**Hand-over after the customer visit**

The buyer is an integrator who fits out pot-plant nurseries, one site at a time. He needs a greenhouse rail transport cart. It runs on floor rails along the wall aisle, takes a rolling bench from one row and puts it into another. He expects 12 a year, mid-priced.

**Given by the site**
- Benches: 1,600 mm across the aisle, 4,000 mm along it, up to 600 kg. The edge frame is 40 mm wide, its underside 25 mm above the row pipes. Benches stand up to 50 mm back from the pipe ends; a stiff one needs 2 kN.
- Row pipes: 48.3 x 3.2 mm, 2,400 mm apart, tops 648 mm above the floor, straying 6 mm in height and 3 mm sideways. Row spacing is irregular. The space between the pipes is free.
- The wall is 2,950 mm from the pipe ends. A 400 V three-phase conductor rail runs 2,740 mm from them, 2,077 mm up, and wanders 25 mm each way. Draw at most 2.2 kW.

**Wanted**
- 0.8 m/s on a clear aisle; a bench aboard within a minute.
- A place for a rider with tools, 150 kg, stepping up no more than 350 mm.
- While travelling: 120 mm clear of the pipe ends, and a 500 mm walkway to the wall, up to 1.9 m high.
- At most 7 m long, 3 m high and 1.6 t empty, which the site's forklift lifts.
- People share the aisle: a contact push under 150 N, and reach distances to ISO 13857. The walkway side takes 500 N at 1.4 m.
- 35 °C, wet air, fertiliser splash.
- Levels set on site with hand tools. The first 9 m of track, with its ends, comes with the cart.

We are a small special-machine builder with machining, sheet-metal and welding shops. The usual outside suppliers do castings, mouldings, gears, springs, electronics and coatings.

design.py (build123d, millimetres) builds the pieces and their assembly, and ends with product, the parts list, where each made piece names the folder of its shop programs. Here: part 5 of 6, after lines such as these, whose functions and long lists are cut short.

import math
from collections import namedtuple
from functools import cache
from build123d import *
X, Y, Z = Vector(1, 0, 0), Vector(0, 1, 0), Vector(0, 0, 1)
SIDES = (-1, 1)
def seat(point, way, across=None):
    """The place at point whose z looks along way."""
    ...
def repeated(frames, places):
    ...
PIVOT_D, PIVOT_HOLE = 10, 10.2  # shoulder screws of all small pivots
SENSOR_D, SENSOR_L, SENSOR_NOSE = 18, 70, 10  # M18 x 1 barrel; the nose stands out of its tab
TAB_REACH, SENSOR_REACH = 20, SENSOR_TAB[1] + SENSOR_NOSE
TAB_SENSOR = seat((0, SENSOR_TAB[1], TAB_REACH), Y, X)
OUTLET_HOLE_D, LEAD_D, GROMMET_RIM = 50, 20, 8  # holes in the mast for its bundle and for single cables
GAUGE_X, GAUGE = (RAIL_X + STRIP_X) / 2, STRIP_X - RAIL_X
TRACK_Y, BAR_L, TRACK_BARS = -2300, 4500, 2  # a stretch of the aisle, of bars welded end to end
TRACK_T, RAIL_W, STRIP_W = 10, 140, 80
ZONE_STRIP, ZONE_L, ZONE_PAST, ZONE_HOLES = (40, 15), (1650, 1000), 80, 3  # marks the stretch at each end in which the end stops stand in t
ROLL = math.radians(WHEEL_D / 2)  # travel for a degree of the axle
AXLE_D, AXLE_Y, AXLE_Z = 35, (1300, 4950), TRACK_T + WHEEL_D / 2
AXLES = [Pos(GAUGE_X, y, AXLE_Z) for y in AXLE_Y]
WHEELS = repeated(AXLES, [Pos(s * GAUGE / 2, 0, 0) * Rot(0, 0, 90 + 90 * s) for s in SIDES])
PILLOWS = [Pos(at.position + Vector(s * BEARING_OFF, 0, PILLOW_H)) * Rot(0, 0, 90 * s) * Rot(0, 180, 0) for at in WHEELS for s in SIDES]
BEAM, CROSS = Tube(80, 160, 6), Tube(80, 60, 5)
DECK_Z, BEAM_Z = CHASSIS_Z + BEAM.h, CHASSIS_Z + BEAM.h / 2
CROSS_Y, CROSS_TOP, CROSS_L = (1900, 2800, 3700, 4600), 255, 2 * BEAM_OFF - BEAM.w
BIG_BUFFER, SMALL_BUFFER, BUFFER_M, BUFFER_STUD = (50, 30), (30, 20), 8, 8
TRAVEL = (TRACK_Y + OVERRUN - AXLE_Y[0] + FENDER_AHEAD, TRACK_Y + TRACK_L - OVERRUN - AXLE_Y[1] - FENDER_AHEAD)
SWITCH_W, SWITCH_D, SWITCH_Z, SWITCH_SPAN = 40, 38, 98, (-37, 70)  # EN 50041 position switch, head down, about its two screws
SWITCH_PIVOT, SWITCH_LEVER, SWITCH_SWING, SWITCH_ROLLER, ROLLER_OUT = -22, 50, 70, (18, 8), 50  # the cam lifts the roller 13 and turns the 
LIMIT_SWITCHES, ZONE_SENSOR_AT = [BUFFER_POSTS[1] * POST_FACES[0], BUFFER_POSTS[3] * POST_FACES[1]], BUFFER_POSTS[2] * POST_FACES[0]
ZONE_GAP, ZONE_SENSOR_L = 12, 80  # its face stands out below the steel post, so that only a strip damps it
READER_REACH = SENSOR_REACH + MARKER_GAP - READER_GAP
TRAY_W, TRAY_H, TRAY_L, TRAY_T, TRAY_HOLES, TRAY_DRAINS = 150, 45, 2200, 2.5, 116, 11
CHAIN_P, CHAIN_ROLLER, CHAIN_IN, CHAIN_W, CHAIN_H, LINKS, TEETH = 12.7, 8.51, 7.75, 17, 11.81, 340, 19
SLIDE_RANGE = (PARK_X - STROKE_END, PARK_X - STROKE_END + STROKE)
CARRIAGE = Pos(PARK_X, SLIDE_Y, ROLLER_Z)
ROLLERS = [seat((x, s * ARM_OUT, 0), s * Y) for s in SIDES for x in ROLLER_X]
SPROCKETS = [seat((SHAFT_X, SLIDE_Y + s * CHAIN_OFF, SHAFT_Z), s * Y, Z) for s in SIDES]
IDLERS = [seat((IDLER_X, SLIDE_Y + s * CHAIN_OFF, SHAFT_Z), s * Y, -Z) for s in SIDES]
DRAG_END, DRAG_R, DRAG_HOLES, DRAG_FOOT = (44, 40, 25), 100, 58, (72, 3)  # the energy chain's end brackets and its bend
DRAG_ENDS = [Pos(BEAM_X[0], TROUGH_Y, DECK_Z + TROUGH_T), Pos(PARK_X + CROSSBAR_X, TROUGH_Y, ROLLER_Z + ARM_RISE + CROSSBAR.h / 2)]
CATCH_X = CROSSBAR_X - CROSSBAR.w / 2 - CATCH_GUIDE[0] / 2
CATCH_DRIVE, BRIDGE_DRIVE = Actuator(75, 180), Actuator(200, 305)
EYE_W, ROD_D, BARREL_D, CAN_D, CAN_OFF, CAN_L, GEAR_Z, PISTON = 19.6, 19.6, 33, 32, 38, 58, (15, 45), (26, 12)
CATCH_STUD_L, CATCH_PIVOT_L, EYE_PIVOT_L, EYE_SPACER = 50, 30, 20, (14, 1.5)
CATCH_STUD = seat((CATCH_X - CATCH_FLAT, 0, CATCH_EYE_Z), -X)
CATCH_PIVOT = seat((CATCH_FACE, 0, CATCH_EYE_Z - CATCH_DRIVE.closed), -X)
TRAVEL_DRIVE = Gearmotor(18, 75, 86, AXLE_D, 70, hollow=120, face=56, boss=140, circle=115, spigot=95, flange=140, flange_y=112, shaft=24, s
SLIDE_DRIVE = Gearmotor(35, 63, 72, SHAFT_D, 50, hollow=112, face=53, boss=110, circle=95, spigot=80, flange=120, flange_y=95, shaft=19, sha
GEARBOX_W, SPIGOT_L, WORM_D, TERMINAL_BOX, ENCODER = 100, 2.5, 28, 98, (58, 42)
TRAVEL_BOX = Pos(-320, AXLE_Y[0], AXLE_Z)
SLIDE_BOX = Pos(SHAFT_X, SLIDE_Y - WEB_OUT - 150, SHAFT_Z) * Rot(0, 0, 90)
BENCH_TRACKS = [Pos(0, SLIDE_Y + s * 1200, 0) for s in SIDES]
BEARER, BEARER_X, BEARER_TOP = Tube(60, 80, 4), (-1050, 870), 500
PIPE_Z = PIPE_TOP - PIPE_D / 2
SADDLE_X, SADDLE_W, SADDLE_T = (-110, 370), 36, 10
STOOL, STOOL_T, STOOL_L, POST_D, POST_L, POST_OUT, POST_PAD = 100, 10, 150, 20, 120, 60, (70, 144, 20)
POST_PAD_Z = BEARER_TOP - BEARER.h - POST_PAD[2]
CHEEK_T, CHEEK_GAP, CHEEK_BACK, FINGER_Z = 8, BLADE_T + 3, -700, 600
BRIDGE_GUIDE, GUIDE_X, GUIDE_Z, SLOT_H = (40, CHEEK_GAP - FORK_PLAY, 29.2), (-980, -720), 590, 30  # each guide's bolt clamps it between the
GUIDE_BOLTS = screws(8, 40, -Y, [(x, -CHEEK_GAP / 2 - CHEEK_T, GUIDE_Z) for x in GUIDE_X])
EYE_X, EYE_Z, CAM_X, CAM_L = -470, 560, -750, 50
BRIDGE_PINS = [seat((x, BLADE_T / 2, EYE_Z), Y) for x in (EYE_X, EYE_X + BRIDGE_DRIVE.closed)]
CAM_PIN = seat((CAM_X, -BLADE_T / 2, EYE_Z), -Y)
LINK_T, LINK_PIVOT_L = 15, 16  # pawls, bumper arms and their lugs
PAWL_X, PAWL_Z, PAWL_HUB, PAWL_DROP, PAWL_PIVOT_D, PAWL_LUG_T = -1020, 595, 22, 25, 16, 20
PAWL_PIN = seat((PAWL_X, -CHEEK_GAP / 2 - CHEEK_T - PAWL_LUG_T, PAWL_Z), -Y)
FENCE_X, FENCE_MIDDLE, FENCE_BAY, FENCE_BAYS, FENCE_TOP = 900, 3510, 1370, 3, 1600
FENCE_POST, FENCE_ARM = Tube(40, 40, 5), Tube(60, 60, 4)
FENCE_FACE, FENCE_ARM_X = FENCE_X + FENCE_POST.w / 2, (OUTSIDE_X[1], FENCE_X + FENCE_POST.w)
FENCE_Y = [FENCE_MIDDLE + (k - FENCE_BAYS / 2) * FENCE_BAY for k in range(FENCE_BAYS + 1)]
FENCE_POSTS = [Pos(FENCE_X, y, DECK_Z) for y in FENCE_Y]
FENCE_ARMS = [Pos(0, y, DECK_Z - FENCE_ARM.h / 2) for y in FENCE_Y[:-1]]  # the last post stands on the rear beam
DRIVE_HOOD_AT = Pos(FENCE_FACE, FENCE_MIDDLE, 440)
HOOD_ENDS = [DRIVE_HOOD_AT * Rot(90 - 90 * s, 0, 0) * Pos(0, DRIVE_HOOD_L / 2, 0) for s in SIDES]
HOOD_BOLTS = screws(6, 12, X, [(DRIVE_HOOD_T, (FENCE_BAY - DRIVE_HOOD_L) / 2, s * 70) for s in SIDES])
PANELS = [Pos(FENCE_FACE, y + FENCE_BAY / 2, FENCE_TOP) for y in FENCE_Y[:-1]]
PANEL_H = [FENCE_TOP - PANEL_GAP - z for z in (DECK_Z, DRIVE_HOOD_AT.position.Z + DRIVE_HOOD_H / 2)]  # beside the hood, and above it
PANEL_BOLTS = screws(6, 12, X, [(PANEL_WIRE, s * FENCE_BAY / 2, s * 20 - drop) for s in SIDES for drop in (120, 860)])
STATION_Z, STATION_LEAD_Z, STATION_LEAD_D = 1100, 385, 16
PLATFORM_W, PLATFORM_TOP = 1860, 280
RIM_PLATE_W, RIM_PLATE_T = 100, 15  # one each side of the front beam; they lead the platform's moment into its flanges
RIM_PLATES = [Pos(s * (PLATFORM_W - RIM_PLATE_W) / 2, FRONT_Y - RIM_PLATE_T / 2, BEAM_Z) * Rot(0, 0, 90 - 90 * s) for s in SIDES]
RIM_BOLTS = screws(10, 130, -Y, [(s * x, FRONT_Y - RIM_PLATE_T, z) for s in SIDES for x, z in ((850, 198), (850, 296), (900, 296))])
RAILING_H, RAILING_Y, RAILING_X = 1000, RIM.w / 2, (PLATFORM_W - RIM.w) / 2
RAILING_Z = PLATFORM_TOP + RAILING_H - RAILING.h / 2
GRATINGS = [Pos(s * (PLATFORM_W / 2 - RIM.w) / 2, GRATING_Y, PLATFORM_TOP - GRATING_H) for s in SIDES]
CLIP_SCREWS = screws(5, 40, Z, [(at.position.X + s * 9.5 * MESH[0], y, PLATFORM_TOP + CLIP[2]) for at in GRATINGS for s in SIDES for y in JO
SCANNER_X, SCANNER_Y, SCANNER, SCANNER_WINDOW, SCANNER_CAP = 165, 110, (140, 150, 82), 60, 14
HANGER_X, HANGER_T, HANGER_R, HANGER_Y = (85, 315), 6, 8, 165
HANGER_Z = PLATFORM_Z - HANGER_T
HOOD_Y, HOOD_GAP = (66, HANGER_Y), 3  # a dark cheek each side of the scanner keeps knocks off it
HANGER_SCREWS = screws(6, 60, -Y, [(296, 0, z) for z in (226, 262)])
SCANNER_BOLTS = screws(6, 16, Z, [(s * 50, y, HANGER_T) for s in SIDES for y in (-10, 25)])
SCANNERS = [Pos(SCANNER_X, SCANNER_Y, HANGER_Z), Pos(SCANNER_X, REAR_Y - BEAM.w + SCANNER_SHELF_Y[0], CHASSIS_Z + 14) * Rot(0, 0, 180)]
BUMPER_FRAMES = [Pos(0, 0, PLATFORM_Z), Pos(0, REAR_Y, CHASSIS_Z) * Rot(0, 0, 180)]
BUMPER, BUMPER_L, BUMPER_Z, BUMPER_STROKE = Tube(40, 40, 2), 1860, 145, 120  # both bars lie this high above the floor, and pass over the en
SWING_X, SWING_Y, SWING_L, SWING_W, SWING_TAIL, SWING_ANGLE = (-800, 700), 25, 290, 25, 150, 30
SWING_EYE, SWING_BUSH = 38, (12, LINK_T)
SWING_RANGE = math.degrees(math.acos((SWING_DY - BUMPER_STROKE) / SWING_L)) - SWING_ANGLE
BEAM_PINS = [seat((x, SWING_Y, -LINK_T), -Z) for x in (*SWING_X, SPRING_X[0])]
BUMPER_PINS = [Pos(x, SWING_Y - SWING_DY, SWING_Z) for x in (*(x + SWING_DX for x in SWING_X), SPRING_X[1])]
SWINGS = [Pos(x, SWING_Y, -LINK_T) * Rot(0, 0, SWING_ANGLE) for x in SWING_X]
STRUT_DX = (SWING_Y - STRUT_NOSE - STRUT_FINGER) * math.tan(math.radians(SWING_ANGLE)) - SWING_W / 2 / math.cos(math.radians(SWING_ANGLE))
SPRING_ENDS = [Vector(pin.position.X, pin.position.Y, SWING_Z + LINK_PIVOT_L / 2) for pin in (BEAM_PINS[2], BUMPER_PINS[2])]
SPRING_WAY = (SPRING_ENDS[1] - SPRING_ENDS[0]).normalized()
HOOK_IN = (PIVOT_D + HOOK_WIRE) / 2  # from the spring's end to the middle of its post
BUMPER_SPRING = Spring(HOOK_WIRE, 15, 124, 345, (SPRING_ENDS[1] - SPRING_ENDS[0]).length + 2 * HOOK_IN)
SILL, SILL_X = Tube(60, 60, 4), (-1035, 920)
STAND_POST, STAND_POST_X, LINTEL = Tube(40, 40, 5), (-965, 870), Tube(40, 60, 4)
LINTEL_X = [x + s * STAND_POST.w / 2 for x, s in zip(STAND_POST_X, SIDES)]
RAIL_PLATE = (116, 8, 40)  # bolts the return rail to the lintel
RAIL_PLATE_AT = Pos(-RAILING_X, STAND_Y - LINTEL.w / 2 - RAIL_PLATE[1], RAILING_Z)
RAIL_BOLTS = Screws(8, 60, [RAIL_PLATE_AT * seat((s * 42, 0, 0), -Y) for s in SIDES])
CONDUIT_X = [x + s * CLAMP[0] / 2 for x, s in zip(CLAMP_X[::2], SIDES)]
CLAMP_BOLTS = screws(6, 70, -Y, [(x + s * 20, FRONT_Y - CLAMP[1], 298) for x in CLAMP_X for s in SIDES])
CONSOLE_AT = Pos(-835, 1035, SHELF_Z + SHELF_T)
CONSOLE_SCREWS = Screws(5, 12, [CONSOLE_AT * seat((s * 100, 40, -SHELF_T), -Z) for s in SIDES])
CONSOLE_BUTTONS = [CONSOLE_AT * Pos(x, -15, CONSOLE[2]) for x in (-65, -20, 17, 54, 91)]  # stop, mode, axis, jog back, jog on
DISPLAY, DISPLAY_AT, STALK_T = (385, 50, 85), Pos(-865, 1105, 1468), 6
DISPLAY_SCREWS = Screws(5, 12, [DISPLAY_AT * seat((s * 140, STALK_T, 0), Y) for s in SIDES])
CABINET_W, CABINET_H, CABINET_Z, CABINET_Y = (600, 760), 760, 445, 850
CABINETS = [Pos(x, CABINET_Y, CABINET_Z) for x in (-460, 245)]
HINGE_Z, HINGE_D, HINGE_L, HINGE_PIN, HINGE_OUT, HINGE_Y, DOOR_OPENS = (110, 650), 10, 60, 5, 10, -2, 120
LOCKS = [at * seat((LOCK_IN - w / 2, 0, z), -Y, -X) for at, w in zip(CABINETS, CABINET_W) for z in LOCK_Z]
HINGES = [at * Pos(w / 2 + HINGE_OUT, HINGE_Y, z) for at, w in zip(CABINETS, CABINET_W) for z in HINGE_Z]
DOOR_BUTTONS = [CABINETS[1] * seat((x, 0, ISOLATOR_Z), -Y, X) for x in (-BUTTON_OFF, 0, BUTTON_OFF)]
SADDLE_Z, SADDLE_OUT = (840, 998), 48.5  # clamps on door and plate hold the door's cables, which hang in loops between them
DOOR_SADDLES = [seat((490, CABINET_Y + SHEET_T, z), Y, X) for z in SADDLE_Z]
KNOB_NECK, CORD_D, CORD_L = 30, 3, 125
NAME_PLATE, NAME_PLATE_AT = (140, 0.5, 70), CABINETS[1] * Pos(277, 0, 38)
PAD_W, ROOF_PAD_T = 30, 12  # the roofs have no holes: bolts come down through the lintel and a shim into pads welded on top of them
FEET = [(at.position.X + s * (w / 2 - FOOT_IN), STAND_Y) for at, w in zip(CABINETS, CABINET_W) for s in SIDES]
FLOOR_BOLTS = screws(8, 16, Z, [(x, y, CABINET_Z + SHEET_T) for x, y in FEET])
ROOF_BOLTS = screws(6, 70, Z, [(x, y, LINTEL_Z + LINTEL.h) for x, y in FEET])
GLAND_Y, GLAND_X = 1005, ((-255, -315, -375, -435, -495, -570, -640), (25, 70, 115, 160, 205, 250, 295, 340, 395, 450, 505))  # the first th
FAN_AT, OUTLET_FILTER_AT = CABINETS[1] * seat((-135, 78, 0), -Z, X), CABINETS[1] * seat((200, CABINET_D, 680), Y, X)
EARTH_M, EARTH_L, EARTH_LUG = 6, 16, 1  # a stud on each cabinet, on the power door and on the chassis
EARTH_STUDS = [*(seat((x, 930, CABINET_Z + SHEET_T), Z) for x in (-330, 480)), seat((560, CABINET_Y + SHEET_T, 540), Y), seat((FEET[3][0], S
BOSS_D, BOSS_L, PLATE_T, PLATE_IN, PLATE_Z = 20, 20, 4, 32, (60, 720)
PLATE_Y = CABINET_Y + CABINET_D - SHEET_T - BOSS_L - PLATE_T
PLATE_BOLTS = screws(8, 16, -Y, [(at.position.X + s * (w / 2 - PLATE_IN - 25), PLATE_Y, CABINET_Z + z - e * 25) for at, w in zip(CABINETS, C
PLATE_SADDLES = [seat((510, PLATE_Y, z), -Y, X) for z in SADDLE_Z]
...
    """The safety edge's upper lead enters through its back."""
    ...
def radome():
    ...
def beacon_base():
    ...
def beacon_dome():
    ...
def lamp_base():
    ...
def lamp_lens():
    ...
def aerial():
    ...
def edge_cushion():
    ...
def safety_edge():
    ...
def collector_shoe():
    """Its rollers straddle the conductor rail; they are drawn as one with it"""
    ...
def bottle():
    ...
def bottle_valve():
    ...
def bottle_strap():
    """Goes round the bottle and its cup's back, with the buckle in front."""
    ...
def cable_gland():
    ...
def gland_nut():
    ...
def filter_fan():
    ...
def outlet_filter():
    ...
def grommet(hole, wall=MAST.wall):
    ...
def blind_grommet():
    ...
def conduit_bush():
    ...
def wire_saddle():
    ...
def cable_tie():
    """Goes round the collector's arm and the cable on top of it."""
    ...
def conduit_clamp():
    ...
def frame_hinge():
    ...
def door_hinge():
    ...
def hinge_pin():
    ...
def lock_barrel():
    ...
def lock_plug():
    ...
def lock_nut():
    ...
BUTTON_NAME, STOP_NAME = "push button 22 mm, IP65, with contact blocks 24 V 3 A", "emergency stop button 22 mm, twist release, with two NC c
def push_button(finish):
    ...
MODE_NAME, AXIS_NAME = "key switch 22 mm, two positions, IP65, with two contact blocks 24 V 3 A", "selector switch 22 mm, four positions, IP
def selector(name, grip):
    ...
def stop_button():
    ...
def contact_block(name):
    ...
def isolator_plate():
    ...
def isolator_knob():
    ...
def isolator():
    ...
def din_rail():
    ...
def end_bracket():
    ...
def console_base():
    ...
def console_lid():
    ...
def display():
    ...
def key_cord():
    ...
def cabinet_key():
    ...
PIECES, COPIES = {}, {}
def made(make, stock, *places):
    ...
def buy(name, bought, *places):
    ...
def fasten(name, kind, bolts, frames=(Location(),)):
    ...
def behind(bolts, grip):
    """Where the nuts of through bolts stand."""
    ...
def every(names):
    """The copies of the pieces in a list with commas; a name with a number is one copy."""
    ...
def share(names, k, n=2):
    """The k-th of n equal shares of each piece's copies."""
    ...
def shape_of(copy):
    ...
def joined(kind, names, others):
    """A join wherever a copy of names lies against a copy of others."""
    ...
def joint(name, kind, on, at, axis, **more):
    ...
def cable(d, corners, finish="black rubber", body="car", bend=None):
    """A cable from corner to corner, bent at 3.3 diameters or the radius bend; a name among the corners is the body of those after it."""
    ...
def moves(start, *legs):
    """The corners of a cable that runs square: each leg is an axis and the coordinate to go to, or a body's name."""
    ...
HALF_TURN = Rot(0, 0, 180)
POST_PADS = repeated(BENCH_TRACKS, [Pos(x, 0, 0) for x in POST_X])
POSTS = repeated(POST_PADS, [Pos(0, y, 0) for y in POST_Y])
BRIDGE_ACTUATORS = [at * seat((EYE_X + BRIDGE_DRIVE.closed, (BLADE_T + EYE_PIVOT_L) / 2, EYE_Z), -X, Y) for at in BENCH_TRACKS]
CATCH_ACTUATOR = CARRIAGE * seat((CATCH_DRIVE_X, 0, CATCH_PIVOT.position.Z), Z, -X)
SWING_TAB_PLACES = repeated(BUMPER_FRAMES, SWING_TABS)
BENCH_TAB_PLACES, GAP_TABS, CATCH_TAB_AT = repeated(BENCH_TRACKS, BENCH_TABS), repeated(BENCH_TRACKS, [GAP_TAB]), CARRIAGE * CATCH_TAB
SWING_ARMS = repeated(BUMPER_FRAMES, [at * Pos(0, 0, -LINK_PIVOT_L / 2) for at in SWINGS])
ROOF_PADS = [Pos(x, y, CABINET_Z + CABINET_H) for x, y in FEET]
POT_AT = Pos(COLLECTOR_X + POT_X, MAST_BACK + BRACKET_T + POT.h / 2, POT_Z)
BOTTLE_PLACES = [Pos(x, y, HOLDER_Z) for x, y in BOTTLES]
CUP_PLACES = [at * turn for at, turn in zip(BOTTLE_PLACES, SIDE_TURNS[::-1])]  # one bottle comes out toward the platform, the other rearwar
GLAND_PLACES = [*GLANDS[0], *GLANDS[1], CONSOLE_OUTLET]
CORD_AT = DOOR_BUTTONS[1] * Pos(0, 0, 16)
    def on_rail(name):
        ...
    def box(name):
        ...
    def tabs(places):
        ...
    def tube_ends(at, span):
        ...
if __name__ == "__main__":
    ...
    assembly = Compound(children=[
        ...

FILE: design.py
        *buy("Catch stud", shoulder_screw(PIVOT_D, CATCH_STUD_L), CARRIAGE * CATCH_STUD),  # Catch stud
        *made(make_stud_spacer, STAINLESS, CARRIAGE * CATCH_STUD),  # Stud spacer
        *buy("Catch pivot", shoulder_screw(PIVOT_D, CATCH_PIVOT_L), CARRIAGE * CATCH_PIVOT),  # Catch pivot
        *made(make_pivot_spacer, STAINLESS, CARRIAGE * CATCH_PIVOT),  # Pivot spacer
        *buy("Catch photocell", barrel_sensor(PHOTOCELL), CATCH_TAB_AT * TAB_SENSOR),  # Catch photocell

        *made(make_track_bearer, GALVANISED, *repeated(BENCH_TRACKS, [BEARER_AT])),  # Track bearer
        *made(make_track_pipe, GALVANISED, *repeated(BENCH_TRACKS, [Pos(0, 0, PIPE_Z)])),  # Track pipe
        *made(make_pipe_saddle, GALVANISED, *repeated(BENCH_TRACKS, [Pos(x, 0, BEARER_TOP) for x in SADDLE_X])),  # Pipe saddle
        *made(make_bench_stop, GALVANISED, *repeated(BENCH_TRACKS, [BENCH_STOP_AT])),  # Bench stop
        *made(make_bridge_cheek, GALVANISED, *repeated(BENCH_TRACKS, [Pos(0, s * (CHEEK_GAP + CHEEK_T) / 2, 0) for s in SIDES])),  # Bridge cheek
        *made(make_actuator_lug, GALVANISED, *repeated(BENCH_TRACKS, [Pos(EYE_X + BRIDGE_DRIVE.closed, 0, EYE_Z)])),  # Actuator lug
        *made(make_pawl_lug, GALVANISED, *repeated(BENCH_TRACKS, [Pos(PAWL_PIN.position + Y * PAWL_LUG_T / 2)])),  # Pawl lug
        *made(make_post_pad, GALVANISED, *repeated(POST_PADS, [Pos(0, 0, POST_PAD_Z)])),  # Post pad
        *buy("Levelling post", levelling_post(), *repeated(POSTS, [Pos(0, 0, POST_PAD_Z + POST_PAD[2])])),  # Levelling post
        *buy("Post lock nut", hex_nut(POST_D), *repeated(POSTS, [seat((0, 0, POST_PAD_Z), -Z)])),  # Post lock nut
        *buy("Upper post nut", hex_nut(POST_D), *repeated(POSTS, [Pos(0, 0, DECK_Z)])),  # Upper post nut
        *buy("Lower post nut", hex_nut(POST_D), *repeated(POSTS, [seat((0, 0, DECK_Z - STOOL_T), -Z)])),  # Lower post nut
        *buy("Bearer plug", tube_plug(BEARER), *repeated(BENCH_TRACKS, tube_ends(BEARER_AT, BEARER_X))),  # Bearer plug
        *buy("Bench buffer", rubber_buffer(BIG_BUFFER), *repeated(BENCH_TRACKS, [BENCH_STOP_AT * BENCH_BUFFER])),  # Bench buffer
        *buy("Bench photocell", barrel_sensor(PHOTOCELL), *repeated(BENCH_TAB_PLACES, [TAB_SENSOR])),  # Bench photocell
        *buy("Gap photocell", barrel_sensor(GAP_CELL), *repeated(GAP_TABS, [TAB_SENSOR])),  # Gap photocell
        *made(make_bridge, PLATED, *BENCH_TRACKS),  # Bridge
        *made(make_bridge_guide, BRONZE, *repeated(BENCH_TRACKS, [Pos(x, 0, GUIDE_Z) for x in GUIDE_X])),  # Bridge guide
        *fasten("Guide bolt", flange_bolt, GUIDE_BOLTS, BENCH_TRACKS),  # Guide bolt
        *buy("Guide nut", flange_nut(GUIDE_BOLTS.d), *repeated(BENCH_TRACKS, behind(GUIDE_BOLTS, CHEEK_GAP + 2 * CHEEK_T))),  # Guide nut
        *buy("Bridge actuator", actuator_case(BRIDGE_DRIVE), *BRIDGE_ACTUATORS),  # Bridge actuator
        *buy("Bridge motor", actuator_motor(BRIDGE_DRIVE), *BRIDGE_ACTUATORS),  # Bridge motor
        *buy("Bridge rod", actuator_rod(BRIDGE_DRIVE), *BRIDGE_ACTUATORS),  # Bridge rod
        *buy("Bridge stud", shoulder_screw(PIVOT_D, EYE_PIVOT_L), *repeated(BENCH_TRACKS, BRIDGE_PINS[:1])),  # Bridge stud
        *buy("Bridge pivot", shoulder_screw(PIVOT_D, EYE_PIVOT_L), *repeated(BENCH_TRACKS, BRIDGE_PINS[1:])),  # Bridge pivot
        *buy("Cam stud", shoulder_screw(PIVOT_D, CAM_L), *repeated(BENCH_TRACKS, [CAM_PIN])),  # Cam stud
        *made(make_pawl, PLATED, *repeated(BENCH_TRACKS, [Pos(PAWL_PIN.position - Y * LINK_PIVOT_L / 2)])),  # Pawl
        *buy("Pawl pivot", shoulder_screw(PAWL_PIVOT_D, LINK_PIVOT_L), *repeated(BENCH_TRACKS, [PAWL_PIN])),  # Pawl pivot

        *made(make_fence_arm, GALVANISED, *FENCE_ARMS),  # Fence arm
        *made(make_fence_post, GALVANISED, *FENCE_POSTS),  # Fence post
        *buy("Fence arm plug", tube_plug(FENCE_ARM), *repeated(FENCE_ARMS, [Pos(FENCE_ARM_X[1], 0, 0)])),  # Fence arm plug
        *buy("Fence post plug", tube_plug(FENCE_POST), *[Pos(FENCE_X, y, FENCE_TOP) * Rot(0, -90, 0) for y in FENCE_Y]),  # Fence post plug
        *buy("Post grommet", grommet(STATION_LEAD_D, FENCE_POST.wall), *[seat((FENCE_X - FENCE_POST.w / 2, y, STATION_LEAD_Z), -X) for y in FENCE_Y[1:-1]]),  # Post grommet
        *buy("Fence panel", mesh_panel(PANEL_H[0]), *PANELS[::2]),  # Fence panel
        *buy("Middle panel", mesh_panel(PANEL_H[1]), PANELS[1]),  # Middle panel
        *fasten("Panel bolt", flange_bolt, PANEL_BOLTS, PANELS),  # Panel bolt
        *made(make_drive_hood, GALVANISED, DRIVE_HOOD_AT),  # Drive hood
        *made(make_hood_end, GALVANISED, *HOOD_ENDS),  # Hood end
        *fasten("Hood bolt", flange_bolt, HOOD_BOLTS, HOOD_ENDS),  # Hood bolt
        *box("Stop station"),  # Stop station
        *buy("Station button", station_button(), *repeated(BOXES["Stop station"][1], [Pos(0, 0, BOXES["Stop station"][0][2])])),  # Station button
        *fasten("Stop station screw", button_screw, BOX_SCREWS["Stop station"]),  # Stop station screw

        *made(make_platform_front, GALVANISED, RIM_AT),  # Platform front
        *made(make_platform_side, GALVANISED, *[RIM_AT * Pos(s * RAILING_X, 0, 0) * Rot(0, 90 - 90 * s, 0) for s in SIDES]),  # Platform side
        *made(make_rim_plate, GALVANISED, *RIM_PLATES, *[Pos(0, BEAM.w + RIM_PLATE_T, 0) * at for at in RIM_PLATES]),  # Rim plate
        *fasten("Rim bolt", flange_bolt, RIM_BOLTS),  # Rim bolt
        *buy("Rim nut", flange_nut(RIM_BOLTS.d), *behind(RIM_BOLTS, BEAM.w + 2 * RIM_PLATE_T)),  # Rim nut
        *made(make_front_joist, GALVANISED, JOISTS[0]),  # Front joist
        *made(make_rear_joist, GALVANISED, JOISTS[1]),  # Rear joist
        *made(make_corner_post, GALVANISED, *[Pos(s * RAILING_X, RAILING_Y, PLATFORM_TOP) * Rot(0, 0, 90 + 90 * s) for s in SIDES]),  # Corner post
        *made(make_middle_post, GALVANISED, Pos(0, RAILING_Y, PLATFORM_TOP)),  # Middle post
        *made(make_handrail, GALVANISED, Pos(0, RAILING_Y, RAILING_Z)),  # Handrail
        *made(make_return_rail, GALVANISED, Pos(-RAILING_X, 0, RAILING_Z)),  # Return rail
        *made(make_rail_plate, GALVANISED, RAIL_PLATE_AT),  # Rail plate
        *fasten("Rail bolt", flange_bolt, RAIL_BOLTS),  # Rail bolt
        *buy("Rail nut", flange_nut(RAIL_BOLTS.d), *behind(RAIL_BOLTS, RAIL_PLATE[1] + LINTEL.w)),  # Rail nut
        *buy("Grating", grating(), *GRATINGS),  # Grating
        *made(make_grating_clip, PLATED, *CLIP_SCREWS.seats),  # Grating clip
        *fasten("Clip screw", button_screw, CLIP_SCREWS),  # Clip screw
        *made(make_scanner_hanger, DARK, HANGER_AT),  # Scanner hanger
        *made(make_scanner_cheek, DARK, *(Pos(SCANNER_X + s * (SCANNER[0] + HANGER_T + 2 * HOOD_GAP) / 2, 0, HANGER_Z) for s in SIDES)),  # Scanner cheek
        *made(make_hanger_sleeve, STAINLESS, *HANGER_SCREWS.seats),  # Hanger sleeve
        *fasten("Hanger screw", button_screw, HANGER_SCREWS),  # Hanger screw
        *made(make_scanner_shelf, GALVANISED, SCANNERS[1]),  # Scanner shelf
        *buy("Scanner", scanner_body(), *SCANNERS),  # Scanner
        *buy("Scanner window", scanner_window(), *SCANNERS),  # Scanner window
        *fasten("Scanner bolt", flange_bolt, SCANNER_BOLTS, SCANNERS),  # Scanner bolt
        *box("Platform box"),  # Platform box
        *fasten("Platform box screw", button_screw, BOX_SCREWS["Platform box"]),  # Platform box screw

        *made(make_pivot_pad, GALVANISED, *repeated(BUMPER_FRAMES, SWINGS)),  # Pivot pad
        *made(make_tapped_pad, GALVANISED, *repeated(BUMPER_FRAMES, [Pos(BEAM_PINS[2].position)])),  # Tapped pad
        *made(make_bumper_strut, GALVANISED, *repeated(BUMPER_FRAMES, [Pos(x + STRUT_DX, 0, 0) for x in SWING_X])),  # Bumper strut
        *made(make_bumper_arm, PLATED_S355, *SWING_ARMS),  # Bumper arm
        *buy("Bumper bush", wrapped_bush(PIVOT_D, SWING_BUSH, 0.06), *repeated(SWING_ARMS, [Pos(0, y, LINK_T / 2) for y in (0, -SWING_L)])),  # Bumper bush
        *made(make_bumper_bar, RED, *BUMPERS),  # Bumper bar
        *buy("Glide tape", glide_tape(), *BUMPERS),  # Glide tape
        *made(make_bumper_lug, RED, *repeated(BUMPER_FRAMES, BUMPER_PINS)),  # Bumper lug
        *buy("Bumper plug", tube_plug(BUMPER), *[end for at in BUMPERS for end in tube_ends(at, mid(BUMPER_L))]),  # Bumper plug
        *buy("Beam pin", shoulder_screw(PIVOT_D, LINK_PIVOT_L), *repeated(BUMPER_FRAMES, BEAM_PINS)),  # Beam pin
        *buy("Bumper pin", shoulder_screw(PIVOT_D, LINK_PIVOT_L), *repeated(BUMPER_FRAMES, BUMPER_PINS)),  # Bumper pin
        *made(make_bumper_spring, SPRING_STEEL, *repeated(BUMPER_FRAMES, [seat(SPRING_ENDS[0] - SPRING_WAY * HOOK_IN, SPRING_WAY, Z.cross(SPRING_WAY))])),  # Bumper spring
        *buy("Bumper sensor", barrel_sensor(SAFE_INDUCTIVE), *repeated(SWING_TAB_PLACES, [TAB_SENSOR])),  # Bumper sensor

        *made(make_sill, GALVANISED, SILL_AT),  # Sill
        *made(make_stand_post, GALVANISED, *STAND_POSTS),  # Stand post
        *made(make_lintel, GALVANISED, LINTEL_AT),  # Lintel
        *made(make_cabinet_foot, GALVANISED, *[Pos(x, y, CABINET_Z) for x, y in FEET]),  # Cabinet foot
        *made(make_roof_pad, CREAM_BAR, *ROOF_PADS),  # Roof pad
        *made(make_roof_shim, PLATED, *repeated(ROOF_PADS, [Pos(0, 0, ROOF_PAD_T)])),  # Roof shim
        *made(make_console_shelf, GALVANISED, SHELF_AT),  # Console shelf
        *made(make_display_stalk, GALVANISED, DISPLAY_AT),  # Display stalk
        *buy("Sill plug", tube_plug(SILL), *tube_ends(SILL_AT, SILL_X)),  # Sill plug
        *buy("Lintel plug", tube_plug(LINTEL), *tube_ends(LINTEL_AT, LINTEL_X)),  # Lintel plug
        *made(make_conduit, CREAM_BAR, CONDUIT_AT),  # Conduit
        *buy("Conduit bush", conduit_bush(), *tube_ends(CONDUIT_AT, CONDUIT_X)),  # Conduit bush
        *buy("Conduit clamp", conduit_clamp(), *CLAMPS),  # Conduit clamp
        *fasten("Clamp bolt", flange_bolt, CLAMP_BOLTS),  # Clamp bolt
        *buy("Console", console_base(), CONSOLE_AT),  # Console
        *buy("Console lid", console_lid(), CONSOLE_AT),  # Console lid
        *fasten("Console screw", button_screw, CONSOLE_SCREWS),  # Console screw
        *buy("Stop button", stop_button(), CONSOLE_BUTTONS[0]),  # Stop button
        *buy("Mode switch", selector(MODE_NAME, (3, 22, 28)), CONSOLE_BUTTONS[1]),  # Mode switch
        *buy("Axis switch", selector(AXIS_NAME, (9, 28, 16)), CONSOLE_BUTTONS[2]),  # Axis switch
        *buy("Jog button", push_button("black plastic"), *CONSOLE_BUTTONS[3:]),  # Jog button
        *buy("Stop contacts", contact_block(STOP_NAME), CONSOLE_BUTTONS[0]),  # Stop contacts
        *buy("Mode contacts", contact_block(MODE_NAME), CONSOLE_BUTTONS[1]),  # Mode contacts
        *buy("Axis contacts", contact_block(AXIS_NAME), CONSOLE_BUTTONS[2]),  # Axis contacts
        *buy("Jog contacts", contact_block(BUTTON_NAME), *CONSOLE_BUTTONS[3:]),  # Jog contacts
        *buy("Display", display(), DISPLAY_AT),  # Display
        *fasten("Display screw", button_screw, DISPLAY_SCREWS),  # Display screw
        *box("Console junction"),  # Console junction
        *fasten("Console junction screw", button_screw, BOX_SCREWS["Console junction"]),  # Console junction screw

        *made(make_control_shell, CREAM, CABINETS[0]),  # Control shell
        *made(make_control_roof, CREAM, CABINETS[0]),  # Control roof
        *made(make_control_floor, CREAM, CABINETS[0]),  # Control floor
        *made(make_control_door, CREAM, CABINETS[0]),  # Control door
        *made(make_control_gasket, FOAM, CABINETS[0]),  # Control gasket
        *made(make_control_plate, SHEET, CABINETS[0]),  # Control plate
        *made(make_power_shell, CREAM, CABINETS[1]),  # Power shell
        *made(make_power_roof, CREAM, CABINETS[1]),  # Power roof
        *made(make_power_floor, CREAM, CABINETS[1]),  # Power floor
        *made(make_power_door, CREAM, CABINETS[1]),  # Power door
        *made(make_power_gasket, FOAM, CABINETS[1]),  # Power gasket
        *made(make_power_plate, SHEET, CABINETS[1]),  # Power plate
        *made(make_plate_boss, CREAM_BAR, *[at * Pos(0, 0, -PLATE_T) for at in PLATE_BOLTS.seats]),  # Plate boss
        *fasten("Plate bolt", flange_bolt, PLATE_BOLTS),  # Plate bolt
        *fasten("Floor bolt", flange_bolt, FLOOR_BOLTS),  # Floor bolt
        *fasten("Roof bolt", flange_bolt, ROOF_BOLTS),  # Roof bolt
        *buy("Frame hinge", frame_hinge(), *HINGES),  # Frame hinge
        *buy("Door hinge", door_hinge(), *HINGES),  # Door hinge
        *buy("Hinge pin", hinge_pin(), *HINGES),  # Hinge pin
        *buy("Lock barrel", lock_barrel(), *LOCKS),  # Lock barrel
        *buy("Lock plug", lock_plug(), *LOCKS),  # Lock plug
        *buy("Lock nut", lock_nut(), *LOCKS),  # Lock nut
        *made(make_name_plate, WHITE_ALUMINIUM, NAME_PLATE_AT),  # Name plate
        *buy("Start button", push_button("#1d5a40 plastic"), DOOR_BUTTONS[0]),  # Start button
        *buy("Reset button", push_button("#5c1a1c plastic"), DOOR_BUTTONS[2]),  # Reset button
        *buy("Door contacts", contact_block(BUTTON_NAME), *DOOR_BUTTONS[::2]),  # Door contacts
        *buy("Isolator plate", isolator_plate(), DOOR_BUTTONS[1]),  # Isolator plate
        *buy("Isolator knob", isolator_knob(), DOOR_BUTTONS[1]),  # Isolator knob
        *buy("Isolator", isolator(), DOOR_BUTTONS[1]),  # Isolator
        *buy("Key cord", key_cord(), CORD_AT),  # Key cord
        *buy("Cabinet key", cabinet_key(), Pos(CORD_AT.position - Z * (CORD_L + 4.3)) * Rot(0, 0, 55)),  # Cabinet key
        *buy("Cable clamp", wire_saddle(), *DOOR_SADDLES, *PLATE_SADDLES),  # Cable clamp
        *buy("Earth stud", earth_stud(), *EARTH_STUDS),  # Earth stud
        *buy("Earth nut", flange_nut(EARTH_M), *repeated(EARTH_STUDS, [Pos(0, 0, EARTH_LUG)])),  # Earth nut
        *buy("Filter fan", filter_fan(), FAN_AT),  # Filter fan
        *buy("Outlet filter", outlet_filter(), OUTLET_FILTER_AT),  # Outlet filter
        *buy("Gland", cable_gland(), *GLAND_PLACES),  # Gland
        *buy("Gland nut", gland_nut(), *GLAND_PLACES),  # Gland nut
        *buy("Top hat rail", din_rail(), *DIN_RAILS),  # Top hat rail
        *fasten("Rail screw", button_screw, DIN_SCREWS),  # Rail screw
        *on_rail("Breaker"),  # Breaker
        *on_rail("Contactor"),  # Contactor
        *on_rail("Safety controller"),  # Safety controller
        *on_rail("Edge relay"),  # Edge relay
        *on_rail("Power supply"),  # Power supply
        *on_rail("Circuit protector"),  # Circuit protector
        *on_rail("Inverter"),  # Inverter
        *on_rail("Braking resistor"),  # Braking resistor
        *on_rail("Heater"),  # Heater
        *on_rail("Terminal row"),  # Terminal row
        *on_rail("Controller"),  # Controller
        *on_rail("Input output module"),  # Input output module
        *on_rail("Link master"),  # Link master
        *buy("End clamp", end_bracket(), *[seat((x + s * (size[0] + END_BRACKET[0]) / 2, PLATE_Y, z), -Y, X) for size, places in (GEAR["Power supply"], GEAR["Inverter"]) for x, z in places for s in SIDES]),  # End clamp
        *made(make_relay_board, LAMINATE, BOARD_AT),  # Relay board
        *buy("Standoff", standoff(), *[at * Pos(0, 0, -BOARD[2]) for at in BOARD_SCREWS.seats]),  # Standoff
        *fasten("Board screw", button_screw, BOARD_SCREWS),  # Board screw

        *made(make_mast_foot, GALVANISED, MAST_AT),  # Mast foot
        *made(make_mast_column, GALVANISED, MAST_AT),  # Mast column
        *made(make_mast_step, GALVANISED, MAST_AT * Pos(0, 0, STEP_Z)),  # Mast step
        *made(make_mast_head, GALVANISED, HEAD_AT),  # Mast head
        *made(make_mast_cap, GALVANISED, HEAD_AT),  # Mast cap
        *fasten("Mast bolt", flange_bolt, MAST_BOLTS),  # Mast bolt
        *buy("Grommet", grommet(OUTLET_HOLE_D), OUTLET),  # Grommet
        *buy("Lead grommet", grommet(LEAD_D), EDGE_LEAD, AERIAL_LEAD),  # Lead grommet
        *buy("Blind grommet", blind_grommet(), SPARE_LEAD),  # Blind grommet
        *buy("Beacon", beacon_base(), BEACON_AT),  # Beacon
        *buy("Beacon dome", beacon_dome(), BEACON_AT),  # Beacon dome

        *fasten("Beacon screw", button_screw, BEACON_SCREWS),  # Beacon screw
        *made(make_sign, RED_ALUMINIUM, SIGN_AT),  # Sign
        *fasten("Sign screw", button_screw, SIGN_SCREWS),  # Sign screw
        *made(make_lamp_shelf, DARK, LAMP_SHELF_AT),  # Lamp shelf
        *fasten("Lamp shelf bolt", flange_bolt, LAMP_BOLTS),  # Lamp shelf bolt
        *buy("Lamp", lamp_base(), LAMP_AT),  # Lamp
        *buy("Lamp lens", lamp_lens(), LAMP_AT),  # Lamp lens
        *buy("Aerial", aerial(), AERIAL_AT),  # Aerial
        *buy("Lamp nut", hex_nut(LAMP_STUD, 1.5), LAMP_AT * seat((0, 0, -LAMP_SHELF_T), -Z)),  # Lamp nut
        *buy("Aerial nut", hex_nut(AERIAL_STUD, 1), AERIAL_AT * seat((0, 0, -LAMP_SHELF_T), -Z)),  # Aerial nut
        *box("Supply box"),  # Supply box
        *buy("Supply gland", cable_gland(), BOXES["Supply box"][1][0] * seat((0, 0, 0), -Z)),  # Supply gland
        *fasten("Supply box screw", button_screw, BOX_SCREWS["Supply box"]),  # Supply box screw
        *box("Signal box"),  # Signal box
        *fasten("Signal box screw", button_screw, BOX_SCREWS["Signal box"]),  # Signal box screw
        *box("Sounder"),  # Sounder
        *fasten("Sounder screw", button_screw, BOX_SCREWS["Sounder"]),  # Sounder screw
        *box("Radio"),  # Radio
        *buy("Radome", radome(), *BOXES["Radio"][1]),  # Radome
        *fasten("Radio screw", button_screw, BOX_SCREWS["Radio"]),  # Radio screw
        *made(make_red_upright, RED, UPRIGHT_AT),  # Red upright
        *made(make_upright_stay, RED, *STAYS),  # Upright stay
        *fasten("Stay bolt", flange_bolt, STAY_BOLTS),  # Stay bolt
        *buy("Edge cushion", edge_cushion(), UPRIGHT_AT),  # Edge cushion
        *buy("Safety edge", safety_edge(), UPRIGHT_AT),  # Safety edge
        *fasten("Edge screw", button_screw, EDGE_SCREWS),  # Edge screw
        *buy("Edge box", edge_box(), EDGE_BOX_AT),  # Edge box
        *fasten("Edge box screw", button_screw, EDGE_BOX_SCREWS),  # Edge box screw
        *made(make_boom, BROWN, BOOM_AT),  # Boom
        *made(make_boom_plate, BROWN, BOOM_AT),  # Boom plate
        *made(make_boom_rib, BROWN, BOOM_AT * Pos(BOOM_RIB_X, -BOOM.w / 2, 0)),  # Boom rib
        *fasten("Boom bolt", flange_bolt, BOOM_BOLTS),  # Boom bolt
        *buy("Boom plug", tube_plug(BOOM), BOOM_AT * Pos(BOOM_X, 0, 0) * HALF_TURN),  # Boom plug
        *buy("Boom grommet", grommet(LEAD_D, BOOM_PLATE[0]), BOOM_LEAD * Pos(0, 0, BOOM_PLATE[0])),  # Boom grommet
        *made(make_boom_roof, ALUMINIUM, BOOM_AT),  # Boom roof
        *fasten("Boom roof screw", button_screw, BOOM_SCREWS),  # Boom roof screw
        *box("Boom box"),  # Boom box
        *fasten("Boom box screw", button_screw, BOX_SCREWS["Boom box"]),  # Boom box screw
        *box("Photocell"),  # Photocell
        *fasten("Photocell screw", button_screw, BOX_SCREWS["Photocell"]),  # Photocell screw
        *made(make_bottle_shelf, GREEN, HOLDER_AT),  # Bottle shelf
        *made(make_bottle_cup, GREEN, *CUP_PLACES),  # Bottle cup
        *fasten("Bottle shelf bolt", flange_bolt, HOLDER_BOLTS),  # Bottle shelf bolt
        *buy("Extinguisher", bottle(), *BOTTLE_PLACES),  # Extinguisher
        *buy("Extinguisher valve", bottle_valve(), *BOTTLE_PLACES),  # Extinguisher valve
        *buy("Bottle strap", bottle_strap(), *repeated(CUP_PLACES, [Pos(0, 0, STRAP[2])])),  # Bottle strap

        *made(make_collector_bracket, RED, BRACKET_AT),  # Collector bracket
        *made(make_spring_pot, RED, POT_AT),  # Spring pot
        *made(make_pot_floor, RED, POT_AT),  # Pot floor
        *made(make_tail_stop, RED, Pos(COLLECTOR_X + TAIL_X, MAST_BACK + BRACKET_T, TAIL_TOP)),  # Tail stop
        *fasten("Bracket bolt", flange_bolt, BRACKET_BOLTS),  # Bracket bolt
        *made(make_arm_spring, SPRING_STEEL, POT_AT * Pos(0, 0, POT_FLOOR)),  # Arm spring
        *made(make_collector_arm, DARK, COLLECTOR),  # Collector arm
        *buy("Collector pin", shoulder_screw(COLLECTOR_PIN_D, COLLECTOR_PIN_L), COLLECTOR_PIN),  # Collector pin
        *made(make_thrust_washer, ACETAL, *[COLLECTOR_PIN * Pos(0, 0, z) for z in (0, COLLECTOR_PIN_L - THRUST[1])]),  # Thrust washer
        *buy("Arm plug", tube_plug(COLLECTOR_ARM), COLLECTOR * Pos(COLLECTOR_ARM_X[0], 0, 0) * HALF_TURN),  # Arm plug
        *buy("Cable tie", cable_tie(), COLLECTOR * Pos(TIE_X, 0, 0)),  # Cable tie
        *made(make_plunger, STAINLESS, COLLECTOR),  # Plunger
        *made(make_plunger_guide, ACETAL, *[COLLECTOR * Pos(x, 0, 0) for x in BLOCK_X[::2]]),  # Plunger guide
        *made(make_plunger_collar, PLATED, COLLECTOR * Pos(BLOCK_X[1], 0, 0)),  # Plunger collar
        *made(make_plunger_spring, SPRING_STEEL, COLLECTOR * seat((BLOCK_X[2] + BLOCK_L / 2, 0, 0), X)),  # Plunger spring
        *fasten("Guide screw", button_screw, BLOCK_SCREWS, [COLLECTOR]),  # Guide screw
        *fasten("Collar screw", cap_screw, COLLAR_SCREW, [COLLECTOR]),  # Collar screw
        *buy("Collector", collector_shoe(), COLLECTOR),  # Collector
        *fasten("Collector screw", cap_screw, SHOE_SCREW, [COLLECTOR]),  # Collector screw
    ])

    PAIR, GEARMOTORS = (0, 1), {"Travel": (TRAVEL_DRIVE, TRAVEL_BOX), "Slide": (SLIDE_DRIVE, SLIDE_BOX)}
    END_NAMES, CABINET_NAMES = ("front", "rear"), ("Control", "Power")
    WHEEL_SETS = list(zip(every("Drive axle, Idle axle"), every("Wheel key"), every("Grooved wheel-1, Plain wheel-1, Grooved wheel-2, Plain wheel-2")))
    DOOR_GEAR = "Name plate, Start button, Reset button, Door contacts, Isolator plate, Isolator knob, Isolator, Key cord, Cabinet key, Cable clamp-1, Cable clamp-2, Earth stud-3, Earth nut-3"

    def fixed_parts(g):
        return f"{g} gearbox, {g} stator, {g} brake, {g} cowl, {g} encoder"

    def turn(at, way):
        """A way in the frame at, seen from outside."""
        return (at * Pos(way)).position - at.position

    bodies = {
        "track": every("Rail foot, Guide bar, Running strip, End stop, End stop base, End stop rib, End cam, Front zone strip, Rear zone strip, Row marker, Row tag"),
        "car": [],
        "drive axle": every("Drive shaft, Coupling, Coupling key, Axle key, Travel worm wheel, Travel key, Axle collar") + [*WHEEL_SETS[0], *WHEEL_SETS[1]] + share("Pillow block ring", 0),
        **{f"idle axle {k + 1}": [*WHEEL_SETS[2 + k], *share("Pillow block ring", 2 + k, len(WHEELS))] for k in PAIR},
        **{f"{end} limit": share("Limit lever", k) for k, end in enumerate(END_NAMES)},
        **{f"{g.lower()} rotor": every(f"{g} worm, {g} rotor") for g in GEARMOTORS},
        "cross shaft": every("Cross shaft, Sprocket key, Sprocket, Sprocket screw, Flange bearing ring, Bearing screw, Slide worm wheel, Slide key, Shaft collar"),
        **{f"idler {k + 1}": share("Idler", k) for k in PAIR},
        "slide": every("Slide arm, Crossbar, Chain anchor, Anchor link, Link clip, Striker, Roller stud, Roller spacer, Roller nut, Wear pad, Wear pad bolt, Drag chain head, Drag chain screw")
        + every("Catch guide, Catch plate, Catch bush, Catch actuator, Catch motor, Catch pivot, Pivot spacer, Catch photocell") + tabs([CATCH_TAB_AT]),
        **{f"roller {k + 1}": [copy] for k, copy in enumerate(every("Roller"))},
        "catch": every("Catch pin, Catch rod, Catch stud, Stud spacer"),
        **{f"bridge {k + 1}": share("Bridge, Bridge rod, Bridge stud, Cam stud", k) for k in PAIR},
        **{f"pawl {k + 1}": share("Pawl", k) for k in PAIR},
        **{f"{end} arm {i + 1}": share("Bumper arm, Bumper bush", 2 * k + i, 4) for k, end in enumerate(END_NAMES) for i in PAIR},
        **{f"{end} bumper": share("Bumper bar, Glide tape, Bumper lug, Bumper plug, Bumper pin", k) for k, end in enumerate(END_NAMES)},
        "collector arm": every("Collector arm, Arm plug, Cable tie, Plunger guide, Guide screw"),
        "plunger": every("Plunger, Plunger collar, Collar screw, Collector, Collector screw"),
        "control door": every("Control door, Control gasket") + share("Door hinge, Lock barrel, Lock nut", 0),
        "power door": every(f"Power door, Power gasket, {DOOR_GEAR}") + share("Door hinge, Lock barrel, Lock nut", 1),
        **{f"lock {k + 1}": [copy] for k, copy in enumerate(every("Lock plug"))},
    }
    elsewhere = {copy for members in bodies.values() for copy in members}
    bodies["car"] = [copy for copy in every(", ".join(COPIES)) if copy not in elsewhere]

    outer_pads = [copy for copy, at in zip(every("Bearing pad"), PILLOWS) if abs(at.position.X - GAUGE_X) > GAUGE / 2]
    welds = [
        *[(f"{bar}-1", f"{bar}-2") for bar in ("Rail foot", "Guide bar", "Running strip")],
        *[(f"Guide bar-{k + 1}", f"Rail foot-{k + 1}") for k in range(TRACK_BARS)], ("End stop base", "End stop, End stop rib"), ("End stop rib", "End stop"),
        ("Side beam", "Front beam, Rear beam, Cross member, Bearing pad, Fender, Buffer post, Post stool, Mast pad, Mast gusset, Outrigger, Fence arm"),
        ("Outrigger, Mast gusset", ", ".join(outer_pads)), ("Fence post", "Fence arm, Rear beam"), ("Drive hood", "Hood end"),
        ("Torque lug", "Front beam, Side beam"), ("Marker bracket", "Cross member"), ("Scanner shelf", "Rear beam"), ("Scanner cheek", "Scanner hanger"), ("Mast gusset", "Mast pad"),
        ("Sill", "Front beam, Stand post, Cabinet foot"), ("Lintel", "Stand post, Console shelf"), ("Display stalk", "Console shelf"),
        ("Chain floor, Chain roof, Cap lug, Stop tab, Take up lug, Sensor tab", "Front girder, Rear girder"),
        ("Slide arm", "Crossbar, Chain anchor, Striker"), ("Catch guide", "Crossbar, Catch plate"),
        ("Track bearer", "Pipe saddle, Bench stop, Bridge cheek, Actuator lug, Pawl lug, Post pad"), ("Track pipe", "Pipe saddle, Bench stop, Bridge cheek"),
        ("Platform side", "Platform front, Rim plate, Front joist, Rear joist, Corner post"), ("Platform front", "Corner post, Middle post"),
        ("Handrail", "Corner post, Middle post"), ("Return rail", "Handrail, Corner post, Rail plate"),
        ("Pivot pad, Tapped pad, Bumper strut", "Platform front, Rear beam"), ("Sensor tab", "Pivot pad, Track bearer, Crossbar"), ("Bumper lug", "Bumper bar"),
        *[(f"{name} shell", f"{name} roof, {name} floor, Plate boss, Frame hinge") for name in CABINET_NAMES], ("Roof pad", "Control roof, Power roof"),
        *[(f"{name} door", ", ".join(share("Door hinge", k))) for k, name in enumerate(CABINET_NAMES)],
        *zip(every("Earth stud"), ("Control floor", "Power floor", "Power door", "Cabinet foot")),
        ("Mast column", "Mast foot, Mast step"), ("Mast head", "Mast step, Mast cap"), ("Upright stay", "Red upright"), ("Boom", "Boom plate, Boom rib"),
        ("Bottle cup", "Bottle shelf"), ("Collector bracket", "Spring pot, Pot floor, Tail stop"), ("Spring pot", "Pot floor"),
    ]
    presses = [
        ("Beam plug", "Front beam, Rear beam"), ("Bearer plug", "Track bearer"), ("Bumper plug", "Bumper bar"), ("Sill plug", "Sill"), ("Lintel plug", "Lintel"),
        ("Conduit bush", "Conduit"), ("Boom plug", "Boom"), ("Arm plug", "Collector arm"), ("Torque bush", "Torque arm, Slide torque arm"),
        ("Catch bush", "Catch guide"), ("Bumper bush", "Bumper arm"), ("Grooved wheel, Plain wheel", "Drive axle, Idle axle"),
        ("Fence arm plug", "Fence arm"), ("Fence post plug", "Fence post"),
    ]
    clamps = [("Axle collar", "Drive shaft"), ("Coupling", "Drive shaft, Drive axle"), ("Shaft collar", "Cross shaft"), ("Conduit clamp", "Conduit"), ("End clamp", "Top hat rail"), ("Link clip", "Anchor link")]
    glues = [("Row tag", "Row marker"), ("Glide tape", "Bumper bar"), ("Control gasket", "Control door"), ("Power gasket, Name plate, Cable clamp", "Power door"), ("Cable clamp", "Power plate")]
    snaps = [(", ".join(GEAR), "Top hat rail"), ("Filter fan", "Power floor"), ("Outlet filter", "Power shell")]
    joins = [join for kind, pairs in (("weld", welds), ("press", presses), ("clamp", clamps), ("glue", glues), ("snap", snaps), ("tie", [("Key cord", "Isolator knob, Cabinet key"), ("Cable tie", "Collector arm"), ("Bottle strap", "Bottle cup, Extinguisher")]), ("rests", [("Extinguisher", "Bottle shelf")])) for pair in pairs for join in joined(kind, *pair)]

    joints = [
        {**joint("car", "slide", "track", (GAUGE_X, AXLE_Y[0], TRACK_T), Y, range=list(TRAVEL), lifts_off=True), "name": "travel"},
        joint("drive axle", "hinge", "car", AXLES[0], -X, range=[y / ROLL for y in TRAVEL]),
        *[joint(f"idle axle {k + 1}", "hinge", "car", at, -X) for k, at in enumerate(WHEELS[2:])],
        *[joint(f"{end} limit", "hinge", "car", at * Pos(SWITCH_HUB), -s * X, range=[0, SWITCH_SWING]) for end, at, s in zip(END_NAMES, LIMIT_SWITCHES, SIDES)],
        *[joint(f"{name.lower()} rotor", "hinge", "car", at * Pos(0, 0, g.centres), turn(at, Y)) for name, (g, at) in GEARMOTORS.items()],
        joint("cross shaft", "hinge", "car", SPROCKETS[0], -Y),
        *[joint(f"idler {k + 1}", "hinge", "car", at, -Y) for k, at in enumerate(IDLERS)],
        joint("slide", "slide", "car", CARRIAGE, -X, range=list(SLIDE_RANGE)),
        *[joint(f"roller {k + 1}", "hinge", "slide", CARRIAGE * at * Pos(0, 0, sum(ROLLER_SPAN) / 2), Y) for k, at in enumerate(ROLLERS)],
        joint("catch", "slide", "slide", CARRIAGE * Pos(CATCH_X, 0, 0), Z, range=[0, CATCH_DRIVE.stroke]),
        *[joint(f"bridge {k + 1}", "slide", "car", at * Pos(GUIDE_X[0], 0, GUIDE_Z), -X, range=[0, BRIDGE_DRIVE.stroke]) for k, at in enumerate(BENCH_TRACKS)],
        *[joint(f"pawl {k + 1}", "hinge", "car", shape_of(f"Pawl-{k + 1}").location, Y, range=[-1, PAWL_DROP + 1]) for k in PAIR],  # with the stud's play in the slot
        *[joint(f"{end} arm 1", "hinge", "car", at * SWINGS[0], Z, range=[0, SWING_RANGE]) for end, at in zip(END_NAMES, BUMPER_FRAMES)],
        *[joint(f"{end} arm 2", "hinge", "car", at * SWINGS[1], Z) for end, at in zip(END_NAMES, BUMPER_FRAMES)],
        *[joint(f"{end} bumper", "hinge", f"{end} arm 1", at * BUMPER_PINS[0], Z) for end, at in zip(END_NAMES, BUMPER_FRAMES)],
        joint("collector arm", "hinge", "car", COLLECTOR, Y, range=[-TILT, TILT]),
        joint("plunger", "slide", "collector arm", COLLECTOR * Pos(BLOCK_X[1], 0, 0), X, range=[-FLOAT, FLOAT], holds_by="load"),  # the building's conductor rail holds it in
        *[joint(f"{name.lower()} door", "hinge", "car", HINGES[2 * k], Z, range=[0, DOOR_OPENS], holds_by="hand", after={f"lock {2 * k + i + 1}": 90 for i in PAIR}) for k, name in enumerate(CABINET_NAMES)],
        *[joint(f"lock {k + 1}", "hinge", f"{CABINET_NAMES[k // 2].lower()} door", at, -Y, range=[0, 90], holds_by=[f"Lock plug-{k + 1}", f"Lock barrel-{k + 1}"]) for k, at in enumerate(LOCKS)],
    ]

    def stop(name, at, *between):
        return {"joint": name, "at": at, "between": list(between)}

    stops = [
        stop("travel", TRAVEL[0], "Travel buffer-1", "End stop-1"), stop("travel", TRAVEL[1], "Travel buffer-3", "End stop-3"),
        stop("slide", SLIDE_RANGE[0], "Striker-1", "Slide buffer-2"), stop("slide", SLIDE_RANGE[1], "Striker-1", "Slide buffer-1"),
        *[stop("catch", at, "Catch rod-1", "Catch actuator-1") for at in (0, CATCH_DRIVE.stroke)],
        *[stop(f"bridge {k + 1}", at, f"Bridge rod-{k + 1}", f"Bridge actuator-{k + 1}") for k in PAIR for at in (0, BRIDGE_DRIVE.stroke)],
        *[stop(f"{end} arm 1", at, copy, f"Bumper strut-{2 * k + 1}") for k, end in enumerate(END_NAMES) for at, copy in ((0, f"Bumper arm-{2 * k + 1}"), (SWING_RANGE, f"Bumper bar-{k + 1}"))],
        stop("collector arm", -TILT, "Collector arm-1", "Tail stop-1"), stop("collector arm", TILT, "Collector arm-1", "Spring pot-1"),
        *[stop(f"{name.lower()} door", DOOR_OPENS, f"Door hinge-{2 * k + 1}", f"Frame hinge-{2 * k + 1}") for k, name in enumerate(CABINET_NAMES)],
        *[stop("plunger", s * FLOAT, "Collar screw-1", "Collector arm-1") for s in SIDES],
    ]

    couples = [
        {"follows": "travel", "drive": "drive axle", "between": ["Running strip-1", "Plain wheel-1"], "friction": True, "planet": True, "ratio": ROLL},
        *[{"follows": f"idle axle {k + 1}", "drive": "drive axle", "between": every(pair), "friction": True, "planet": True, "ratio": 1} for k, pair in enumerate(("Grooved wheel-2, Rail foot-2", "Plain wheel-2, Running strip-2"))],
        {"follows": "cross shaft", "drive": "slide", "between": ["Sprocket-1", "Chain anchor-1"], "belt": "Chain-1", "ratio": 360 / (TEETH * CHAIN_P)},
        *[{"follows": f"idler {k + 1}", "drive": "cross shaft", "between": [f"Idler-{k + 1}", f"Sprocket-{k + 1}"], "belt": f"Chain-{k + 1}"} for k in PAIR],
        *[{"follows": f"{name.lower()} rotor", "drive": shaft, "ratio": g.ratio, "between": [f"{name} worm-1", f"{name} worm wheel-1"], "unit": True} for (name, (g, _)), shaft in zip(GEARMOTORS.items(), ("drive axle", "cross shaft"))],
    ]

    def ends_of(copy, length):
        return [list((shape_of(copy).location * Pos(0, 0, z)).position) for z in (0, length)]

    def spring(copy, size, start, end):
        low, top = ends_of(copy, size.fitted)
        return {"copy": copy, "from": [start, low], "to": [end, top]}

    springs = [
        *[spring(f"Bumper spring-{k + 1}", BUMPER_SPRING, "car", f"{end} bumper") for k, end in enumerate(END_NAMES)],
        spring("Arm spring-1", ARM_SPRING, "car", "collector arm"),
        spring("Plunger spring-1", PLUNGER_SPRING, "collector arm", "plunger"),
    ]

    # Supply rails
    #   400 V 3~ and earth, 16 A, from the building's conductor rail: collector, supply box, mast, terminal row, isolator, two C10 breakers.
    #   Breaker 1 feeds both contactors in series, and these the two inverters (4.1 A, 6.2 A peak each); each has its own braking resistor.
    #   24 V 20 A from the power supply on breaker 2, through the circuit protector: 15 A for the relay board, by the contactors' fourth poles;
    #   4 A for PLC, sensors and lamps; 4 A for safety controller, edge relay, scanners and the inverters' control side, which goes on counting
    #   the encoders through a stop; 2 A for heater and fan.
    #   Earth: two brushes; from the terminal rows to a stud on each cabinet, on the power door and on the chassis; the motors' through their cables.
    # Loads
    #   Travel motor 2.6 A and its brake: inverter 1 and its brake output, 4 x 1.5 + 2 x 1 mm2 in the power tray; encoder: inverter 1 and the
    #   speed monitor, signal tray. Slide motor 1.5 A and its brake: inverter 2, likewise; encoder: inverter 2, signal tray.
    #   Bridge and catch actuators, 4 A, 6 A peak: a reversing relay pair and a 5 A fuse each on the relay board, 6 x 1.5 mm2 in a trunk of
    #   their own to the deck box's terminals; the catch by the drag chain.
    #   Marker and slide sensors, bench: PLC inputs through the deck box.
    #   Row reader: three cores of its own through the deck box to a port of the IO-Link master; the row's tag sets the position anew.
    #   Beacon, lamp and sounder: PLC outputs through the signal box. Radio, display, axis switch and jog buttons: PLC, through signal box and console junction.
    # Trunks
    #   Between the cabinets: 7 x 2.5 mm2 for the three 24 V rails with their returns and earth; 18 x 0.5 for stop button, mode switch and
    #   safety edge (12 used); a fieldbus cable from the PLC to the inverters and the safety controller.
    #   To the power cabinet, for the safety controller: 25 x 0.34 from the platform box (17 used), 25 x 0.5 from the deck box (23 used).
    #   To the control cabinet: 25 x 0.5 from the deck box for the PLC (23 used), the actuators' trunk, the console's and the mast's.
    # Safety controller, 33 of its 36 inputs
    #   Stop button and two stop stations 6, scanners 4 and their warning outputs 2, bumper sensors 8, limit switches 4, zone sensor 2, safety edge
    #   through the edge relay 2, mode switch 2, start and reset by the door loop 2, the contactors' mirror contacts 1.
    #   The limit switches are closed in travel and forced open by their cams, so a cut lead stops the car too.
    #   A trip opens both STO inputs of each inverter and drops both contactors, whose contacts cut the brake coils and the relay board.
    #   The fields of the scanner that looks ahead are as wide as the whole car, and count from the bumper's face. The car runs 0.8 m/s only while
    #   the warning field of 2 m is clear, and stops (0.41 m, and 0.1 m to react) for the protective field of 0.75 m. Else the speed monitor holds it
    #   to 0.3 m/s, with a protective field of 0.25 m: it then stops in 90 mm, within the bumper's stroke and the safety edge's overtravel.
    #   Only while the zone sensor sees a strip is that short field narrowed to the 0.9 m between the end stops; if it fails, the field stays wide.
    #   With the mode key turned and a jog button held, the chosen axis creeps away from a guard that is still pressed.
    LEVEL = CROSS_TOP + TRAY_T + 11  # cables lie in the trays at this height
    OVER = CROSS_TOP + TRAY_H + 12  # and cross the trays' sides at this one
    LOOP_Z, DUCT_Y = 370, PLATE_Y - 30  # under the cabinets, and in front of their plates
    SADDLE_Y, EARTH_WIRE = PLATE_Y - SADDLE_OUT, "#8fb021 plastic"
    GAP_Y = [at.position.Y for at in BENCH_TRACKS]
    DECK_BOX = BOXES["Deck box"][1][0].position + Z * 12
    PLATFORM_BOX = BOXES["Platform box"][1][0].position + Y * BOXES["Platform box"][0][2]
    JUNCTION = BOXES["Console junction"][1][0].position

    def terminal(k, i):
        return GLAND_X[k][i], GLAND_Y, TERMINAL_ROW - GEAR["Terminal row"][0][1] / 2

    def pole(name, i, side, off=0):
        """A point on a device's top or bottom face."""
        (_, height, _), places = GEAR[name]
        return Vector(places[i][0] + off, DUCT_Y, places[i][1] + side * height / 2)

    def wire(start, end, *legs, d=5, finish="black plastic"):
        return cable(d, moves(start, *legs, (X, end.X), (Z, end.Z)), finish)

    def back_of(name, i=0, off=(0, 0, 0)):
        return BOXES[name][1][i].position + Vector(off)

    def plug_of(copy):
        return (shape_of(copy).location * Pos(0, 0, SENSOR_L - (READER_REACH if copy == "Row reader-1" else SENSOR_REACH))).position

    def into_plug(copy, start, *legs):
        """Runs square to a point behind a slanted sensor, and from there into its plug; a bare axis among the legs goes to that point's coordinate."""
        back = plug_of(copy) + turn(shape_of(copy).location, Z) * 35
        return [*moves(start, *[leg if isinstance(leg, tuple) else (leg, back.dot(leg)) for leg in legs]), plug_of(copy)]

    def deck_box(side, off):
        return DECK_BOX + Vector(off, side * BOXES["Deck box"][0][0] / 2, 0)

    def motor_box(name):
        g, at = GEARMOTORS[name]
        return (at * Pos(0, motor_stations(g)[1] + 10 + TERMINAL_BOX / 2, g.centres + g.box_top - 14)).position

    def encoder_end(name):
        g, at = GEARMOTORS[name]
        return (at * Pos(0, motor_stations(g)[-1] + ENCODER[1], g.centres)).position

    def gear_case(at):
        return (at * Pos(CAN_OFF, 0, GEAR_Z[0])).position

    def drag_mouth(k, side):
        return DRAG_ENDS[k].position + Vector(side * DRAG_END[0] / 2, 0, DRAG_END[2] / 2)

    def on_arm(x, y=0):
        return COLLECTOR.position + Vector(x, y, (COLLECTOR_ARM.h + SUPPLY_D) / 2 + 5)

    def to_stud(k, x):
        """From a cabinet's terminal row to the earth stud on its floor."""
        return [(x, GLAND_Y, terminal(k, 0)[2]), (x, GLAND_Y, 510), EARTH_STUDS[k].position + Vector(-4, 4, EARTH_LUG + 5)]

    def in_mast(lead, x, y, end):
        """From the signal box down the mast to a hole in its wall."""
        return moves(back_of("Signal box", off=(0, y - MAST_Y, lead)), (X, x), (Z, end))

    travel_box, slide_box, travel_encoder, slide_encoder = motor_box("Travel"), motor_box("Slide"), encoder_end("Travel"), encoder_end("Slide")
    catch_case, catch_eye, isolator_at = gear_case(CATCH_ACTUATOR), plug_of("Catch photocell-1"), DOOR_BUTTONS[1].position + Y * 50
    front_limit, rear_limit = [(at * Pos(0, SWITCH_SPAN[1], SWITCH_D / 2)).position for at in LIMIT_SWITCHES]
    zone_plug = (ZONE_SENSOR_AT * Pos(0, ZONE_STRIP[1] + ZONE_GAP + ZONE_SENSOR_L - SWITCH_Z, SWITCH_D / 2)).position
    cables = [
        # Supply
        cable(SUPPLY_D, [on_arm(SHOE_X, 75), on_arm(SHOE_X - 47, 75), on_arm(SHOE_X - 47, 200), "collector arm", on_arm(TIE_X + 60, 200), on_arm(TIE_X + 60), on_arm(TIE_X - 20), "car", *moves(on_arm(125), (Z, 2500), (Y, MAST_Y + BOXES["Supply box"][0][0] / 2))], body="plunger"),
        cable(SUPPLY_D, moves(back_of("Supply box"), (X, 890), (Z, OUTLET.position.Z), (X, 560), (Z, LOOP_Z), (X, GLAND_X[1][9]), (Y, GLAND_Y), (Z, terminal(1, 9)[2]))),
        *[cable(d, moves(terminal(1, k), (Z, LOOP_Z - 18 * k), (X, GLAND_X[0][k]), (Z, terminal(0, k)[2]))) for k, d in enumerate((12, 11, 8))],  # 24 V rails, safety signals, fieldbus
        # Motors and encoders
        cable(12, moves(terminal(1, 7), (Z, LEVEL), (Y, travel_box.Y - 100)) + [(GLAND_X[1][7], travel_box.Y, OVER + 8), (-200, travel_box.Y, OVER + 8), (-235, travel_box.Y, travel_box.Z), travel_box + X * TERMINAL_BOX / 2], "orange plastic"),
        cable(12, moves(terminal(1, 8), (Z, LEVEL), (Y, GAP_Y[0]), (Z, 385), (Y, 2700), (X, slide_box.X), (Z, slide_box.Z), (Y, slide_box.Y - TERMINAL_BOX / 2)), "orange plastic"),
